Children from three years up want to do what they see adults do: put things together, tighten them, and take them apart again. Nurseries and parents ask us for a wooden toy workbench that stands on a table and offers real screwing and unscrewing, with toy tools that do work. A child should be able to join pieces flat on the bench and also at a right angle, and to put the tools away upright on the bench. The range is sold as wood throughout, with no metal. The toy is used indoors, dropped, chewed and wiped with a damp cloth. It must pass EN 71 and ASTM F963.

We are a woodware factory with sawing, planing, turning, CNC routing, laser cutting, steam bending, pressing, printing and several finishing lines. Timber merchants, fittings suppliers, moulders and textile workshops deliver to us.

| Target or limit | Value |
|---|---|
| Sets a year | 20,000 |
| Factory cost of a set | at most €12 |
| Bench, tools put aside | at most 310 long, 120 deep, 240 mm high |
| Worktop | at least 240 x 90 mm |
| Mass of the whole set | at most 1.0 kg |
| Joints tight on the worktop at once | at least 6 |
| Turns from first catch to tight, on the worktop | at most 10 |
| Press on the worktop | 100 N |
| Press on anything fitted or laid as a shelf or bridge | 50 N |
| Fixed parts that a child can grip | twist of 0.45 N m; pull of 90 N in any direction |
| Stands on a slope | 10 degrees |

# The design

**What small hands do to a bench**

Two loads shape the frame: 100 N pressed on the worktop, and 90 N pulled sideways on whatever stands up from it. The joints the child makes are a matter of patience: ten turns at most, and a thread that starts without skill.

**A thread made of wood**

Push-in pegs would be cheapest, but they give no screwing. A fine thread loses too. A bolt set straight on the worktop leaves 27 mm for the nut to climb. At a pitch of 1.75 that is 15 turns, with crests that crumble. I take 12 mm outside and a pitch of 3.5: 7.7 turns there, and 5.4 with a strip under the head. The flanks stand at 45 degrees, the crests are 0.5 wide and the thread is 1.25 deep. Nuts get 0.6 of play on the diameter and a 1.5 chamfer at both ends. The lead angle is about 6 degrees, far below the friction angle of wood on wood, so a tight joint stays tight.

A bolt turned in one piece from 22 mm bar would throw away 70 % of the wood along its shank, and its thread would have to be masked from paint. So the shank is threaded from 12 mm maple rod and left bare, and a painted beech head is glued on. The 9 mm tenon is 8 long, which gives 226 mm² of glue: 0.4 MPa at 90 N, and about the same at 0.45 N m.

Three lengths cover the play. The 42 passes the worktop (15) and two strips (8 each) and still enters a nut by 11. The 23 passes one strip and ends at the centre of a 30 mm cube. The cube has two crossing threaded holes, which makes the right angle. The 16.5 holds a second strip on the cube's next face: it enters 8.5 and stops 0.5 short of the first bolt. Nuts and cubes are beech with the grain across the threads, so that the crests do not shear off along it.

**Room for a wrench between nuts**

Four holes run along the front, 37 apart, and two more sit at each end: eight places. Nuts as large as the cubes would measure about 41 across corners and could jam corner to corner. At 25 square they measure 33.7 and turn freely. I keep them square rather than hexagonal, because square corners hold better in a loose wooden jaw. The price is a 90 degree stroke.

The wrench therefore has a round head that stays within 24 of the nut's centre. The next nut's face is 24.5 away. The neck meets that nut's near corner at about 40 degrees from the row on either side, which leaves about 100 degrees of swing. At the ends, the 38 mm head passes the leg with 0.5 to spare. The wrench is one piece of 15 mm hardwood plywood, since solid wood would split behind the opening. A glued neck of 8 mm would break at about 50 mm³ x 100 MPa / 110 mm = 45 N at the butt, and a thicker one would thin the walls of handle and head. The plywood neck is 12 x 15 and takes 90 N at 90 x 110 / 360 = 28 MPa.

The screwdriver is turned in one piece from 20 mm maple bar. An 8 mm tang glued into a handle would break at about 50 N; the 12 mm blade takes 90 N at the butt at 90 x 124 / 170 = 66 MPa where its flats begin, about two thirds of what maple bears. The tip is 4.5 thick for a slot of 5. At 2.5, a twist of 0.45 N m would put 16 MPa on it, about what maple bears in shear, and 12 N at the butt would break it across its flats.

**Posts that survive a pull**

The uprights that hold the tools could be pieces glued on top of the worktop. But 90 N at the top of an 80 mm post is 7.2 N m, and a joint only 15 thick would have to hold that in glue and dowels. Instead, leg and post are one panel of 15 mm plywood, which crosses the rear of the worktop in a halving. The panel's narrowest section there is 21 x 15: 90 N x 92 mm / 795 mm³ = 10 MPa, easy for plywood.

The legs are as deep as the worktop, so that a press near the front edge cannot tip the bench. At the ends the worktop overhangs them by 32.5, which the end bolts need. On the legs alone, 8 N of weight would let the bench tip at 8 x 104.5 / 32.5 = 26 N on the very edge. So a pine foot, 104 x 32.5 x 25, is glued to the outside of each leg and reaches as far out as the worktop. Its grain runs along the leg, so that side grain meets the glue, and 100 N under its outer edge gives 100 x 31.5 / 8600 = 0.4 MPa there. The worktop is two pine boards, each 52 wide, rather than one of 104: cupping grows with the square of the width, so each board cups a quarter as much. The front board lies on the legs' shoulders and is joined to the rear board by glue and two bought 6 x 30 beech dowels. The worktop comes to 274 x 104.

An 8 mm pine shelf passes through both legs. Shoulders at its rear set them 179 apart, and its rounded edges fill the routed slots.

**Tools upright, but not in the way**

A fixed rack would overhang the heads of the rear bolts: there are 42 mm between a strip and the rack, and a long bolt with its head is 57. So the rack, of 6 mm plywood, slides in from behind, notch into notch, and comes off by hand. Its three 25 mm holes stand over three recesses, 26 across and 9 deep, which take the butts of the handles. Its ends stop 1 mm short of a screwdriver standing on a rear bolt. Two slots at the seam of the worktop let the slat stand on the shelf below.

**Making 20,000 at the price**

The €12 decides much of this. Pine does for boards, feet and strips, and beech and maple go where there are threads, heads or tools. Strips and slat share one width, all bolts share one head, and all plain bolt holes are 13.

Flat pieces are routed, so inside corners keep a radius of 1.5 to 3, or the cutter runs on past them where a joint must seat. Heads are turned and bored in one chucking, then slotted in one pass. That needs a floor between slot and socket, and 2.5 mm remains. Nuts are routed from board and cubes sawn from bar, then drilled and threaded. Shanks and screwdriver are tumbled; heads and nuts are tumbled and painted. Panels, rack and short strips are painted, and the other boards, the feet and the wrench varnished, with the glue faces left bare. Rack and posts keep room for paint: a 6.3 notch for a 6 board.

**Putting it together**

Glue one panel onto the shelf, then the other. Slide the rear board back into the halvings, add the dowels, then the front board, and glue a foot to each leg. Glue shanks into heads. Lay on the strips, drop in the bolts, run up the nuts, and try the rack.

**Check against the brief**

- Volume: not shown. Every process suits 20,000 sets, but the machine hours for 220,000 bolts and 240,000 threaded holes a year have to be worked out.
- Cost: not costed. Pine, shared parts and glued bolts serve it, but wood, machine time and finishing must be added up against the €12 before release.
- Bench size: met, 274 x 104 x 205.
- Worktop: met, 274 x 104.
- Mass: met, 0.90 kg as the sum of the parts.
- Joints at once: met. Eight holes, eight long bolts, six nuts and three cubes.
- Turns: met, 7.7 at worst.
- 100 N on the worktop: met, at about 4 MPa beside a recess, and with the press on an end 100 x 40 / 945 = 4 MPa at a halving, where the cutter's run-on leaves 25 x 15. The feet's rounded edge stands 1 inside the worktop's, so a press on the very edge turns the bench with 100 N mm, and the empty bench holds against it with 6 x 136 = 816.
- 50 N on shelf or bridge: met for strength. The rack is worst if laid as a bridge on its ends, at 50 x 234 / (4 x 102) = 29 MPa; in the posts it has 22, the slat has 28 and the shelf about 3. A press on the shelf's very ends, outside the legs, cannot tip the bench, as the feet reach 19 past them.
- Twist: met by the glued joints, and by the screwdriver's tip at 450 / (0.26 x 12 x 4.85²) = 6 MPa. The tip will wear if forced.
- Pull: met on posts and feet, and on heads along the bolt; sideways at a long bolt's tip the tenon sees 90 x 42 / 72 = 53 MPa, but its glue in the short socket is to be tested; if that gives, tenon and head must grow longer. Met on the wrench's neck, at 28 MPa, and on the screwdriver's blade up to its flats, at 66 MPa, if the working end is held and the butt pulled sideways. The wrench's jaws on a nut may go at 25 to 30 N, an estimate to be tested. The screwdriver's tip, levered across its flats in a slot, breaks at about 47 mm³ x 100 MPa / 137 mm = 34 N. Jaws and tip thus fall short of 90 N at the butt. As they sit loose on nut and in slot, the buyer must be asked whether the limit covers them, and until then this stays open. If it does, the tip must be thicker and its slot wider, and the bolt holes must move apart and away from the legs: the next nut and the leg leave the jaws no room to widen.
- Slope: met. Even with the centre of mass at worktop height and 15 behind the middle, it tips at 16 degrees.
- Right-angle joints and upright tools: met. The set has only one 16.5 bolt, so it makes one such corner at a time.
- No metal: met. EN 71 and ASTM F963, with drops, chewing and wiping: to be tested.

Other weak spots remain. A nut has only 2.6 turns of full thread. Beside a nut standing well askew, the wrench may fall short of 90 degrees, and that nut must be squared first. The wrench does not fit the cubes, which are held by hand; at the worktop's ends the leg stops them from turning. Only friction keeps the rack from sliding back. It must come off to drop a long bolt in at the rear, or to drive a rear bolt that has no strip under it.

design.py (build123d, millimetres) builds the pieces and their assembly, and ends with product, the parts list, where each made piece names the folder of its shop programs. Its other words: bodies: what moves as one, the first standing still; joins: how the copies of a body hold; joints: a tree, each at 0 in the pose drawn; after: joints that move first; loose: taken away before the rest moves; stops: copies that meet at the end of a range; order: each copy with the way it comes from, and how far; show: about six seconds of the product at work; comes_out: pulls right out; beside: lies by the product; carries: the load of its use; yearly: how many are made in a year; spec: the ratings, loads, sizes and flows of such a product.

FILE: design.py
"""Wooden toy workbench with strips, bolts, nuts, cubes, a tool rack, a screwdriver and a wrench."""
from math import radians, tan

from build123d import *


BOARD = 15  # side panels, worktop and wrench
EDGE, TIP_R, TUMBLED = 1, 1.5, 0.5  # roundings that a child touches: along edges, at corners, and what the drum takes off
CORNER = 3  # corners of strips; in notches the router leaves it
GLUE, PLAY = 0.2, 0.6  # play in a glued joint, and between painted pieces that a child puts together

# The maker's own thread, the same on every piece: right hand, flanks at 45 degrees
THREAD_D, PITCH, THREAD_FLAT, THREAD_PLAY = 12, 3.5, 0.5, 0.6
THREAD_DEPTH = PITCH / 2 - THREAD_FLAT
NUT_MAJOR = THREAD_D + THREAD_PLAY
NUT_BORE = NUT_MAJOR - 2 * THREAD_DEPTH
LEAD_IN = 1.5  # chamfer on a bolt's tip and in a threaded hole
BOLT_HOLE = 13

# Worktop: a front and a rear board, which meet at y = 0
TOP_L, TOP_W, TOP_Z = 274, 52, 125  # length, width of one board, height
UNDER_Z = TOP_Z - BOARD
RECESS_D, RECESS_DEPTH, RECESS_Y, TOOL_PITCH = 26, 9, 22, 41
SPUR = 1  # depth of the centre mark in a recess
TOOL_SLOT_X, TOOL_SLOT_L, TOOL_SLOT_W = 66, 32, 7
ROW_Y, ROW_PITCH = -36, 37  # four bolts along the front, with room for the wrench between their nuts
END_X, END_Y = 124, 29  # two bolts at each end: the wrench passes between nut and leg, the screwdriver beside the rack
ROW_X = [(i - 1.5) * ROW_PITCH for i in range(4)]
DOWEL_D, DOWEL_L, DOWEL_HOLE, DOWEL_DEPTH, FLUTE_R = 6, 30, 6.1, 16, 0.4  # two dowels across the seam

# Side panels, shelf and rack
PANEL_X, PANEL_H, POST_W, POST_R = 97, 205, 48, 8  # the leg is as deep as the worktop
HALVING_Y = TOP_W - POST_W / 2  # the notches of panel and rear board bottom on each other here
NOTCH_R = 2.8  # the router leaves the ends of notches round, or runs on past their corners where these must seat
PANEL_HOLE = (36, 160)
FOOT_W, FOOT_H = TOP_L / 2 - PANEL_X - BOARD / 2, 25  # a foot outside each leg reaches as far out as the worktop
SHELF_L, SHELF_W, SHELF_Z = 236, 70, 37  # it stands out of both legs alike
SHOULDER, SHELF_R = 12, 4  # between the legs the shelf is so much wider at the rear, and sets their spacing; its corners
RACK_L, RACK_W, RACK_T, RACK_Z = 234, 42, 6, 175
RACK_HOLE, RACK_SMALL_X = 25, 73
POST_NOTCH = 29  # the rack slides in from the rear, notch into notch, so deep that its holes stand over the recesses
RACK_FIT, RACK_STOP = 0.3, 1  # play in the post's notch before painting; its round end stops the rack so much early
RACK_NOTCH = TOP_W - POST_NOTCH + RACK_STOP + RACK_W / 2 - RECESS_Y

# Strips and slat
STRIP_W, STRIP_T, LONG_STRIP_L, SHORT_STRIP_L = 26, 8, 150, 2 * TOP_W  # the shelf is as thick
SLAT_L, SLAT_T = 156, 4
SEAT_Z = TOP_Z + STRIP_T  # where a bolt's head bears

# Bolts, nuts and cubes
HEAD_D, HEAD_H, HEAD_R, SLOT_W, SLOT_DEPTH = 22, 15, 2, 5, 3.5  # the slot takes a stout wooden tip
LONG_SHANK = 42  # reaches a nut through the worktop and two strips
SHORT_SHANK = 23  # takes a nut behind one or two strips, or holds a strip on a cube
STUB_SHANK = 16.5  # holds a second strip on a cube: it ends short of the bolt in the cross hole
TENON_D, TENON_L = 9, 8  # the glued end of a shank
SOCKET_ROOM = 1  # for glue at the bottom of a socket
NUT, NUT_T, NUT_R = 25, 12, 2  # so small that a nut and the wrench on it turn past the next nut of the row
CUBE = 30

# Tools, each along x from the butt of its handle
HANDLE_L, HANDLE_R = 100, 3
HANDLE_WAISTS = [(0, 8.5), (20, 6), (80, 6), (HANDLE_L, 8.5)]  # x and radius: butt, two necks, front
HANDLE_SWELLS = [(7, 9.5), (50, 8.5), (93, 9.5)]  # x and radius between them
BLADE_D, BLADE_L, BLADE_TIP, BLADE_HOLLOW = 12, 40, SLOT_W - 0.5, 35
WRENCH_W, WRENCH_R, WRENCH_BLEND = 38, 22, 8  # a round head with flat cheeks, which swings a quarter turn between the row's nuts
WRENCH_BACK = 24  # from the nut's centre to the back of the head
JAW_W = NUT + PLAY  # the wrench's opening
THROAT = WRENCH_BACK - JAW_W / 2  # wood behind the opening
WRENCH_L = 110  # from the butt to the back of the head
GRIP_L, GRIP_W, GRIP_R, NECK_W = 80, 16, 5, 12  # the wrench's flat handle, narrower where it swings past the next nut

FROM_BASE = (Align.CENTER, Align.CENTER, Align.MIN)


def soften(piece, radius=EDGE):
    """Rounds the outline of a flat piece on both faces."""
    faces = piece.faces().filter_by(Plane.XY).sort_by(Axis.Z)
    fillet([*faces[0].outer_wire().edges(), *faces[-1].outer_wire().edges()], radius)


def groove(root, mouth, top, length):
    """The turns of a thread's groove, from radius mouth to radius root; on the +x side the first lies at z = top."""
    half = THREAD_FLAT / 2
    wide = half + abs(mouth - root)
    with BuildPart() as turn:
        with BuildSketch(Plane.XZ):
            with BuildLine():
                Polyline((root, -half), (root, half), (mouth, wide), (mouth, -wide), close=True)
            make_face()
        sweep(path=Edge.make_helix(PITCH, PITCH, root), is_frenet=True)
    return [Pos(0, 0, top - i * PITCH) * turn.part for i in range(int(length / PITCH) + 3)]


def threaded_hole(mouth, length):
    """What a countersunk, threaded hole takes away, from the place mouth down its -z."""
    r = NUT_BORE / 2
    with BuildPart() as bore:
        with BuildSketch(Plane.XZ):
            with BuildLine():
                Polyline((0, 0), (0, -length), (r + LEAD_IN, -length), (r, LEAD_IN - length), (r, -LEAD_IN), (r + LEAD_IN, 0), close=True)
            make_face()
        revolve(axis=Axis.Z)
    return [mouth * room for room in (bore.part, *groove(NUT_MAJOR / 2, r - 0.1, 0, length))]


def make_side_panel():
    """Lies flat: x runs to the rear of the bench, y up."""
    front, end, roof = TOP_W - POST_W, TOP_W - POST_NOTCH, RACK_Z + RACK_T + RACK_FIT
    with BuildPart() as panel:
        with BuildSketch() as outline:
            with BuildLine():
                Polyline((-TOP_W, 0), (TOP_W, 0), (TOP_W, RACK_Z), (end, RACK_Z), (end, roof), (TOP_W, roof), (TOP_W, PANEL_H), (front, PANEL_H),
                         (front, TOP_Z + GLUE), (HALVING_Y, TOP_Z + GLUE), (HALVING_Y, UNDER_Z), (-TOP_W, UNDER_Z), close=True)
            make_face()
            fillet(outline.vertices().group_by(Axis.Y)[-1].sort_by(Axis.X)[0], POST_R)
            fillet(outline.vertices().filter_by_position(Axis.X, end, end), NOTCH_R)
            with Locations((HALVING_Y, UNDER_Z + NOTCH_R), (HALVING_Y, TOP_Z + GLUE - NOTCH_R)):
                Circle(NOTCH_R, mode=Mode.SUBTRACT)
            with Locations((0, SHELF_Z + (STRIP_T + GLUE) / 2)):
                RectangleRounded(SHELF_W + GLUE, STRIP_T + GLUE, NOTCH_R, mode=Mode.SUBTRACT)
            with Locations(PANEL_HOLE):
                Circle(BOLT_HOLE / 2, mode=Mode.SUBTRACT)
        extrude(amount=BOARD)
        soften(panel)
    return panel.part


def dowel_holes(side):
    """Bores into the seam face of the board that lies toward side * y."""
    return [Pos(x, 0, BOARD / 2) * Rot(-90 * side, 0, 0) * Solid.make_cylinder(DOWEL_HOLE / 2, DOWEL_DEPTH) for x in (-PANEL_X, PANEL_X)]


def make_rear_board():
    with BuildPart() as board:
        with BuildSketch() as outline:
            Rectangle(TOP_L, TOP_W, align=(Align.CENTER, Align.MIN))
            fillet(outline.vertices().group_by(Axis.Y)[-1], CORNER)
            with Locations((-PANEL_X, HALVING_Y), (PANEL_X, HALVING_Y)):
                Rectangle(BOARD + GLUE, TOP_W, align=(Align.CENTER, Align.MIN), mode=Mode.SUBTRACT)
                with GridLocations(BOARD + GLUE - 2 * NOTCH_R, 0, 2, 1):
                    Circle(NOTCH_R, mode=Mode.SUBTRACT)
        extrude(amount=BOARD)
        soften(board)
        with Locations((0, RECESS_Y, BOARD)), GridLocations(TOOL_PITCH, 0, 3, 1):
            Hole(RECESS_D / 2, RECESS_DEPTH)
        with Locations((0, RECESS_Y, BOARD - RECESS_DEPTH - SPUR)), GridLocations(TOOL_PITCH, 0, 3, 1):
            Cone(0, SPUR, SPUR, align=FROM_BASE, mode=Mode.SUBTRACT)
        add(dowel_holes(1), mode=Mode.SUBTRACT)
        with Locations((-END_X, END_Y), (END_X, END_Y)):
            Hole(BOLT_HOLE / 2)
    return board.part


def make_front_board():
    with BuildPart() as board:
        with BuildSketch() as outline:
            Rectangle(TOP_L, TOP_W, align=(Align.CENTER, Align.MAX))
            fillet(outline.vertices().group_by(Axis.Y)[0], CORNER)
            with GridLocations(2 * TOOL_SLOT_X, 0, 2, 1):
                RectangleRounded(TOOL_SLOT_L, 2 * TOOL_SLOT_W, CORNER, mode=Mode.SUBTRACT)
        extrude(amount=BOARD)
        soften(board)
        with Locations(*[(x, ROW_Y) for x in ROW_X], (-END_X, -END_Y), (END_X, -END_Y)):
            Hole(BOLT_HOLE / 2)
        add(dowel_holes(-1), mode=Mode.SUBTRACT)
    return board.part


def make_dowel():
    """Standard fluted dowel, 6 x 30."""
    with BuildPart() as dowel:
        Cylinder(DOWEL_D / 2, DOWEL_L)
        chamfer(dowel.edges().filter_by(GeomType.CIRCLE), EDGE)
        with PolarLocations(DOWEL_D / 2, 12, start_angle=15):
            Cylinder(FLUTE_R, DOWEL_L, mode=Mode.SUBTRACT)
    return dowel.part


def plank(length, width, thickness, corner, holes=()):
    with BuildPart() as strip:
        with BuildSketch():
            RectangleRounded(length, width, corner)
        extrude(amount=thickness)
        soften(strip)
        for x in holes:
            with Locations((x, 0)):
                Hole(BOLT_HOLE / 2)
    return strip.part


def make_shelf():
    """Its ends are tenons, whose round edges fill the routed slots of the legs."""
    inside = PANEL_X - BOARD / 2
    with BuildPart() as shelf:
        with BuildSketch() as outline:
            Rectangle(SHELF_L, SHELF_W)
            with Locations((0, SHELF_W / 2)):
                Rectangle(2 * inside, 2 * SHOULDER)
                with GridLocations(2 * (inside + NOTCH_R), 0, 2, 1):
                    Circle(NOTCH_R, mode=Mode.SUBTRACT)
            corners = outline.vertices()
            fillet(corners.filter_by(lambda v: abs(v.X) > inside + NOTCH_R) + corners.group_by(Axis.Y)[-1], SHELF_R)
        extrude(amount=STRIP_T)
        soften(shelf, CORNER)
    return shelf.part


def make_foot():
    """Its grain runs along its length, so that side grain is glued to the leg."""
    return plank(2 * TOP_W, FOOT_W, FOOT_H, CORNER)


def make_long_strip():
    return plank(LONG_STRIP_L, STRIP_W, STRIP_T, CORNER, ROW_X)


def make_short_strip():
    return plank(SHORT_STRIP_L, STRIP_W, STRIP_T, CORNER, (-END_Y, END_Y))


def make_slat():
    return plank(SLAT_L, STRIP_W, SLAT_T, CORNER)


def make_rack():
    with BuildPart() as rack:
        with BuildSketch() as outline:
            Rectangle(RACK_L, RACK_W)
            fillet(outline.vertices().group_by(Axis.Y)[-1], CORNER)
            with Locations((0, RACK_W / 2)), GridLocations(2 * PANEL_X, 0, 2, 1):
                RectangleRounded(BOARD + PLAY, 2 * RACK_NOTCH, TIP_R, mode=Mode.SUBTRACT)
        extrude(amount=RACK_T)
        soften(rack)
        with GridLocations(TOOL_PITCH, 0, 3, 1):
            Hole(RACK_HOLE / 2)
        with GridLocations(2 * RACK_SMALL_X, 0, 2, 1):
            Hole(BOLT_HOLE / 2)
    return rack.part


def make_head():
    """Bears on z = 0."""
    with BuildPart() as head:
        Cylinder(HEAD_D / 2, HEAD_H, align=FROM_BASE)
        fillet(head.edges().sort_by(Axis.Z)[-1], HEAD_R)
        fillet(head.edges().sort_by(Axis.Z)[0], EDGE)
        Cylinder((TENON_D + GLUE) / 2, TENON_L + SOCKET_ROOM, align=FROM_BASE, mode=Mode.SUBTRACT)
        with Locations((0, 0, HEAD_H)):
            Box(2 * HEAD_D, SLOT_W, 2 * SLOT_DEPTH, mode=Mode.SUBTRACT)
    return head.part


def shank(length):
    """Hangs from z = 0, where a crest of its thread lies on the +x side."""
    r = THREAD_D / 2
    with BuildPart() as rod:
        Cylinder(r, length, align=(Align.CENTER, Align.CENTER, Align.MAX))
        chamfer(rod.edges().sort_by(Axis.Z)[0], LEAD_IN)
        add(groove(r - THREAD_DEPTH, r + 0.1, PITCH / 2, length), mode=Mode.SUBTRACT)
        Cylinder(TENON_D / 2, TENON_L, align=FROM_BASE)
    return rod.part


def make_long_shank():
    return shank(LONG_SHANK)


def make_short_shank():
    return shank(SHORT_SHANK)


def make_stub_shank():
    return shank(STUB_SHANK)


def make_nut():
    """Hangs from z = 0; the grain runs along x, across the thread."""
    with BuildPart() as nut:
        with BuildSketch():
            RectangleRounded(NUT, NUT, NUT_R)
        extrude(amount=-NUT_T)
        soften(nut, TUMBLED)
        add(threaded_hole(Pos(), NUT_T), mode=Mode.SUBTRACT)
    return nut.part


def make_cube():
    """Two threaded holes cross at its centre; the grain runs along y, across both."""
    with BuildPart() as cube:
        with BuildSketch(Plane.XZ):
            RectangleRounded(CUBE, CUBE, TIP_R)
        extrude(amount=CUBE / 2, both=True)
        fillet(cube.faces().filter_by(Plane.XZ).edges(), TUMBLED)
        holes = [threaded_hole(turn * Pos(0, 0, CUBE / 2), CUBE) for turn in (Rot(), Rot(0, 90, 0))]
        add([bore for bore, *_ in holes], mode=Mode.SUBTRACT)
        for _, *turns in holes:
            add(turns, mode=Mode.SUBTRACT)
    return cube.part


def handle_section():
    with BuildSketch() as section:
        with BuildLine():
            for start, swell, end in zip(HANDLE_WAISTS, HANDLE_SWELLS, HANDLE_WAISTS[1:]):
                ThreePointArc(start, swell, end)
            Polyline(HANDLE_WAISTS[-1], (HANDLE_L, 0), (0, 0), HANDLE_WAISTS[0])
        make_face()
        fillet(section.vertices().filter_by_position(Axis.Y, 1, HANDLE_L), HANDLE_R)
    return section.sketch


def make_screwdriver():
    """Handle and blade are turned in one piece."""
    section, tip = handle_section(), HANDLE_L + BLADE_L
    with BuildPart() as screwdriver:
        revolve(section, Axis.X)
        with BuildSketch(Plane.YZ.offset(HANDLE_L - HANDLE_R)):
            Circle(BLADE_D / 2)
        extrude(amount=HANDLE_R + BLADE_L)
        with BuildSketch(Plane.XZ):  # two hollow flats
            with Locations((tip, BLADE_TIP / 2 + BLADE_HOLLOW), (tip, -BLADE_TIP / 2 - BLADE_HOLLOW)):
                Circle(BLADE_HOLLOW)
        extrude(amount=BLADE_D, both=True, mode=Mode.SUBTRACT)
    return screwdriver.part


def make_wrench():
    """Lies flat in one piece, the round back of its head on x = 0 and its handle toward -x."""
    with BuildPart() as head:
        with BuildSketch() as outline:
            Circle(WRENCH_R, align=(Align.MIN, Align.CENTER))
            SlotCenterToCenter(2 * WRENCH_BACK, WRENCH_W, mode=Mode.INTERSECT)
            fillet(outline.vertices().group_by(Axis.X)[0], WRENCH_BLEND)
            with Locations((THROAT + JAW_W, 0)):
                RectangleRounded(2 * JAW_W, JAW_W, NOTCH_R, mode=Mode.SUBTRACT)
            fillet(outline.vertices().group_by(Axis.X)[-1], TIP_R)
            with Locations((GRIP_L / 2 - WRENCH_L, 0)):
                RectangleRounded(GRIP_L, GRIP_W, GRIP_R)
            with Locations((THROAT / 2, 0)):  # the neck runs from inside the head to inside the grip
                Rectangle(GRIP_L, NECK_W, align=(Align.MAX, Align.CENTER))
            fillet(outline.vertices().filter_by(lambda v: abs(abs(v.Y) - NECK_W / 2) < 0.01), CORNER)
        extrude(amount=BOARD / 2, both=True)
        soften(head)
    return head.part


def lying(x, y, z, heading, slope=0, roll=0):
    """The place of a loose piece: its x axis points along heading and rises by slope."""
    return Pos(x, y, z) * Rot(0, 0, heading) * Rot(0, -slope, 0) * Rot(roll, 0, 0)


def screwed(mouth, proud):
    """The place of a shank whose head stands so far above the mouth of a threaded hole, and pulls on its flanks."""
    return mouth * Pos(0, 0, proud) * Rot(0, 0, 360 * (proud - THREAD_PLAY / 2) / PITCH)


def slotted(shank_at, angle):
    """The place of the head on an upright shank, its slot at that angle."""
    return Pos(shank_at.position) * Rot(0, 0, angle)


# On the bench
row_nuts = [Pos(x, ROW_Y, UNDER_Z) * Rot(0, 0, angle) for x, angle in zip(ROW_X, (-30, 0, 0, 0))]
corner_cube = Pos(END_X, -END_Y, UNDER_Z)  # the leg beside it keeps it from turning
rear_nut = Pos(END_X, END_Y, UNDER_Z)
*row, corner, right = [screwed(place, SEAT_Z - UNDER_Z) for place in (*row_nuts, corner_cube, rear_nut)]
left_strip = Pos(4 - END_X, -4, TOP_Z)
left = left_strip * Pos(0, END_Y, STUB_SHANK)
red_head = slotted(row[0], 70)
driver = lying(-36.2, 28.7, 129.2, -133, 6.2, -50)
driver_in_slot = red_head * Pos(0, 0, HEAD_H - SLOT_DEPTH + HANDLE_L + BLADE_L) * Rot(0, 0, 90) * Rot(0, 90, 0)
wrench_on_nut = row_nuts[0] * lying(0, -WRENCH_L - WRENCH_BACK - EDGE, -BOARD / 2 - EDGE, 90)

# On the floor
on_side = Rot(0, -90, 0) * Rot(0, 0, 90)
spare_nut = lying(29, -124, NUT / 2, 43) * on_side
spare = [screwed(spare_nut, 0), lying(28, -52, 10.8, -152, -6.8) * on_side,
         lying(-127.5, -138, HEAD_D / 2, 28) * on_side, lying(-40, -31, HEAD_D / 2, -142) * on_side]
wrench = lying(-129.5, -164.5, 8.9, 33, 5.2, 102)

if __name__ == "__main__":
    panel, foot, dowel, short_strip = make_side_panel(), make_foot(), make_dowel(), make_short_strip()
    head, long_shank, short_shank, nut, cube = make_head(), make_long_shank(), make_short_shank(), make_nut(), make_cube()
    assembly = Compound(children=[
        *[Plane.YZ.offset(x - BOARD / 2) * panel for x in (-PANEL_X, PANEL_X)],  # Side panel
        *[Pos(side * (TOP_L - FOOT_W) / 2, 0, 0) * Rot(0, 0, 90) * foot for side in (-1, 1)],  # Foot
        Pos(0, 0, UNDER_Z) * make_rear_board(),  # Rear board-1
        Pos(0, 0, UNDER_Z) * make_front_board(),  # Front board-1
        *[Pos(x, 0, UNDER_Z + BOARD / 2) * Rot(90, 0, 0) * dowel for x in (-PANEL_X, PANEL_X)],  # Dowel
        Pos(0, 0, SHELF_Z) * make_shelf(),  # Shelf-1
        Pos(0, ROW_Y, TOP_Z) * make_long_strip(),  # Long strip-1
        *[place * Rot(0, 0, 90) * short_strip for place in (left_strip, Pos(END_X, 0, TOP_Z))],  # Short strip
        *[place * long_shank for place in (*row, corner, right, *spare[:2])],  # Long shank
        *[place * short_shank for place in spare[2:]],  # Short shank
        left * make_stub_shank(),  # Stub shank-1
        *[place * head for place in (red_head, slotted(row[2], 100), spare_nut, spare[1])],  # Red head
        *[place * head for place in (slotted(row[3], 25), slotted(left, 55), slotted(right, -10), *spare[2:])],  # Green head
        slotted(row[1], 35) * head,  # Yellow head-1
        slotted(corner, -50) * head,  # Blue head-1
        *[place * nut for place in (row_nuts[0], rear_nut)],  # Green nut
        row_nuts[1] * nut,  # Yellow nut-1
        row_nuts[2] * nut,  # Red nut-1
        *[place * nut for place in (row_nuts[3], spare_nut)],  # Blue nut
        lying(16.5, -93, CUBE / 2, 17) * cube,  # Cube-1
        lying(-7.5, -39, CUBE / 2, 54) * cube,  # Cube-2
        corner_cube * Pos(0, 0, -CUBE / 2) * Rot(0, -90, 0) * cube,  # Cube-3
        lying(-37.5, -70.5, 24.1, 3, 11.2, 4.3) * make_rack(),  # Rack-1
        lying(-164, -97.3, 5.8, -13, 0, 28) * make_slat(),  # Slat-1
        driver * make_screwdriver(),  # Screwdriver-1
        wrench * Pos(WRENCH_L) * make_wrench(),  # Wrench-1
    ])

RED, GREEN, YELLOW, BLUE = "#d8352a paint", "#1c8a3e paint", "#e6d722 paint", "#1668d2 paint"
MADE = [  # name, folder, material, finish
    ("Side panel", "side_panel", "plywood", BLUE), ("Rack", "rack", "plywood", YELLOW),
    ("Rear board", "rear_board", "pine", "pine"), ("Front board", "front_board", "pine", "pine"),
    ("Shelf", "shelf", "pine", "pine"), ("Slat", "slat", "pine", "pine"), ("Foot", "foot", "pine", "pine"),
    ("Long strip", "long_strip", "pine", "pine"), ("Short strip", "short_strip", "pine", "#17692f paint"),
    ("Long shank", "long_shank", "maple", "maple"), ("Short shank", "short_shank", "maple", "maple"),
    ("Red head", "head", "beech", RED), ("Green head", "head", "beech", "#0f4526 paint"),
    ("Yellow head", "head", "beech", YELLOW), ("Blue head", "head", "beech", "#1d2596 paint"),
    ("Green nut", "nut", "beech", GREEN), ("Yellow nut", "nut", "beech", YELLOW),
    ("Red nut", "nut", "beech", RED), ("Blue nut", "nut", "beech", BLUE),
    ("Cube", "cube", "beech", RED), ("Stub shank", "stub_shank", "maple", "maple"),
    ("Screwdriver", "screwdriver", "maple", "maple"),
    ("Wrench", "wrench", "plywood", "maple")]  # hardwood plies, as solid wood would split between the jaws
BOLTS = {  # shank, head, the strip under it, place
    "row bolt 1": ("Long shank-1", "Red head-1", "Long strip-1", row[0]),
    "row bolt 2": ("Long shank-2", "Yellow head-1", "Long strip-1", row[1]),
    "row bolt 3": ("Long shank-3", "Red head-2", "Long strip-1", row[2]),
    "row bolt 4": ("Long shank-4", "Green head-1", "Long strip-1", row[3]),
    "corner bolt": ("Long shank-5", "Blue head-1", "Short strip-2", corner),
    "right bolt": ("Long shank-6", "Green head-3", "Short strip-2", right)}

NUTS = {"Green nut-1": row[0], "Yellow nut-1": row[1], "Red nut-1": row[2], "Blue nut-1": row[3], "Green nut-2": right}
LEFT_BOLT = ("Stub shank-1", "Green head-2")
SPARES = [("Long shank-7", "Red head-3"), ("Long shank-8", "Red head-4"), ("Short shank-1", "Green head-4"), ("Short shank-2", "Green head-5")]
FREE = 6 * 360  # from tight until a bolt is out of its thread
UP, DOWN, FRONT = [0, 0, 1], [0, 0, -1], [0, -1, 0]
CLEAR = 60

def carried(name, on, start, end, way):
    """The joint by which a hand takes a tool from start to end, and its moves: out along way, round, and back onto the work."""
    (x0, y0), (x1, y1) = [(place.x_axis.direction, place.y_axis.direction) for place in (start, end)]
    about = (y1 - y0).cross(x1 - x0).normalized()
    swing = about.cross(x0).get_signed_angle(about.cross(x1), about)
    shift = (end * start.inverse()).position
    slide = shift.dot(about) / about.dot(way)
    shift -= way * slide
    moves = [{f"{name}.slide": slide + CLEAR}, {f"{name}.turn": swing}, {f"{name}.slide": slide}]
    return {"name": name, "type": "turn-slide", "on": on, "moves": name, "loose": True, "axis": way, "about": about, "after": moves[0],
            "at": (shift + about.cross(shift) / tan(radians(swing / 2))) / 2, "range": {"slide": [0, slide + CLEAR], "turn": sorted([0, swing])}}, moves


def put(*copies, way=UP, travel=60, **more):
    return {"put": copies, "from": way, "travel": travel, **more}


def glued(name, first, *rest, way=UP):
    return {"group": name, "steps": [{"put": [first]}, *[put(copy, way=way, travel=30) for copy in rest]]}


driver_joint, driver_moves = carried("screwdriver", "row bolt 1", driver, driver_in_slot, Vector(UP))
wrench_joint, wrench_moves = carried("wrench", "frame", wrench, wrench_on_nut, -wrench_on_nut.x_axis.direction)
IN_SLOT = driver_moves[1] | driver_moves[2]

product = {
    "name": "Wooden toy workbench",
    "yearly": 20000,
    "pieces": {**{name: {"folder": folder, "material": material, "finish": finish} for name, folder, material, finish in MADE},
               "Dowel": {"bought": "wood dowel 6 x 30, beech, fluted", "material": "beech", "finish": "beech", "grams": 0.56}},
    "bodies": {"frame": [], "screwdriver": ["Screwdriver-1"], "wrench": ["Wrench-1"], "left bolt": LEFT_BOLT, "spare bolt": SPARES[0],
               **{name: bolt[:2] for name, bolt in BOLTS.items()}},
    "joins": [
        *[[f"Side panel-{i}", board, "glue"] for i in (1, 2) for board in ("Rear board-1", "Shelf-1")],
        *[[f"Dowel-{i}", board, "glue"] for i in (1, 2) for board in ("Rear board-1", "Front board-1")],
        ["Front board-1", "Rear board-1", "glue"],
        *[[*bolt[:2], "glue"] for bolt in (*BOLTS.values(), LEFT_BOLT, *SPARES)],
        *[[f"Foot-{i}", f"Side panel-{i}", "glue"] for i in (1, 2)],
        *[["Short strip-1", board, "rests"] for board in ("Rear board-1", "Front board-1")]],
    "joints": [
        *[{"name": name, "type": "screw", "on": "frame", "moves": name, "at": place.position, "axis": UP, "pitch": PITCH, "comes_out": True,
           "range": [0, FREE], "after": IN_SLOT if name == "row bolt 1" else {}} for name, (*_, place) in BOLTS.items()],
        {"name": "left bolt", "type": "slide", "on": "frame", "moves": "left bolt", "loose": True, "at": left.position, "axis": UP, "range": [0, STUB_SHANK]},
        {"name": "spare bolt", "type": "screw", "on": "frame", "moves": "spare bolt", "at": spare_nut.position, "axis": spare_nut.z_axis.direction,
         "pitch": PITCH, "comes_out": True, "range": [0, 360 * LONG_SHANK / PITCH]},
        driver_joint, wrench_joint],
    "stops": [{"joint": name, "at": 0, "between": bolt[1:3]} for name, bolt in BOLTS.items()],
    "beside": ["Rack-1", "Slat-1", "Cube-1", "Cube-2", "Blue nut-2", "Wrench-1", *sum(SPARES, ())],
    "order": [
        {"put": ["Side panel-1"]},
        put("Shelf-1", way=[1, 0, 0]),
        put("Side panel-2", way=[1, 0, 0]),
        put("Rear board-1", way=FRONT, travel=110),
        put("Dowel-1", "Dowel-2", way=FRONT, travel=70),
        put("Front board-1", way=FRONT),
        put("Foot-1", way=[-1, 0, 0]),
        put("Foot-2", way=[1, 0, 0]),
        put("Long strip-1", "Short strip-1", "Short strip-2"),
        *[glued(name, *bolt[:2]) for name, bolt in (*BOLTS.items(), ("left bolt", LEFT_BOLT))],
        *[put(f"@{name}") for name in (*BOLTS, "left bolt") if name != "corner bolt"],
        *[put(copy, way=DOWN, travel=25, lead=PITCH, at=place.position) for copy, place in NUTS.items()],
        put("Cube-3", way=FRONT),  # fingers hold it under its hole until the bolt has caught it
        put("@corner bolt", lead=PITCH, at=corner.position),
        put("Screwdriver-1"),
        *[glued(f"spare bolt {i}", *pair, way=place.z_axis.direction) for i, (pair, place) in enumerate(zip(SPARES, spare), 1)],
        {"group": "bolt and nut", "steps": [{"put": ["@spare bolt 1"]}, put("Blue nut-2", way=-spare_nut.z_axis.direction, lead=PITCH, at=spare_nut.position)]},
        *[put(copy, way=FRONT, travel=120) for copy in ("@spare bolt 4", "Cube-2", "@spare bolt 2", "Cube-1", "@bolt and nut")],
        {"put": ["Rack-1"], "path": [UP, [0, -20, 0], [0, 0, 60]]},
        put("Slat-1"),
        put("@spare bolt 3"),
        put("Wrench-1", way=wrench_joint["axis"])],
    "show": [
        *[{"move": one | other, "seconds": 0.9} for one, other in zip(driver_moves, wrench_moves)],
        {"move": {"row bolt 1": FREE / 2}, "seconds": 1.8},
        {"move": {"row bolt 1": 0}, "seconds": 1.8}],
    "carries": [{"on": ["Front board-1"], "newtons": 100}, {"on": ["Shelf-1"], "newtons": 50}],
    "spec": {"grams": 900, "loads": [  # the twist and the pull of the toy safety tests
        *[{"joint": name, "newton_metres": 0.45} for name in ("row bolt 2", "right bolt")],
        *[{"on": copy, "newtons": 90, "way": UP} for copy in ("Yellow head-1", "Green head-3")],
        {"on": "Side panel-2", "newtons": 90, "way": [1, 0, 0], "at": [PANEL_X, HALVING_Y, PANEL_H]}]},
}
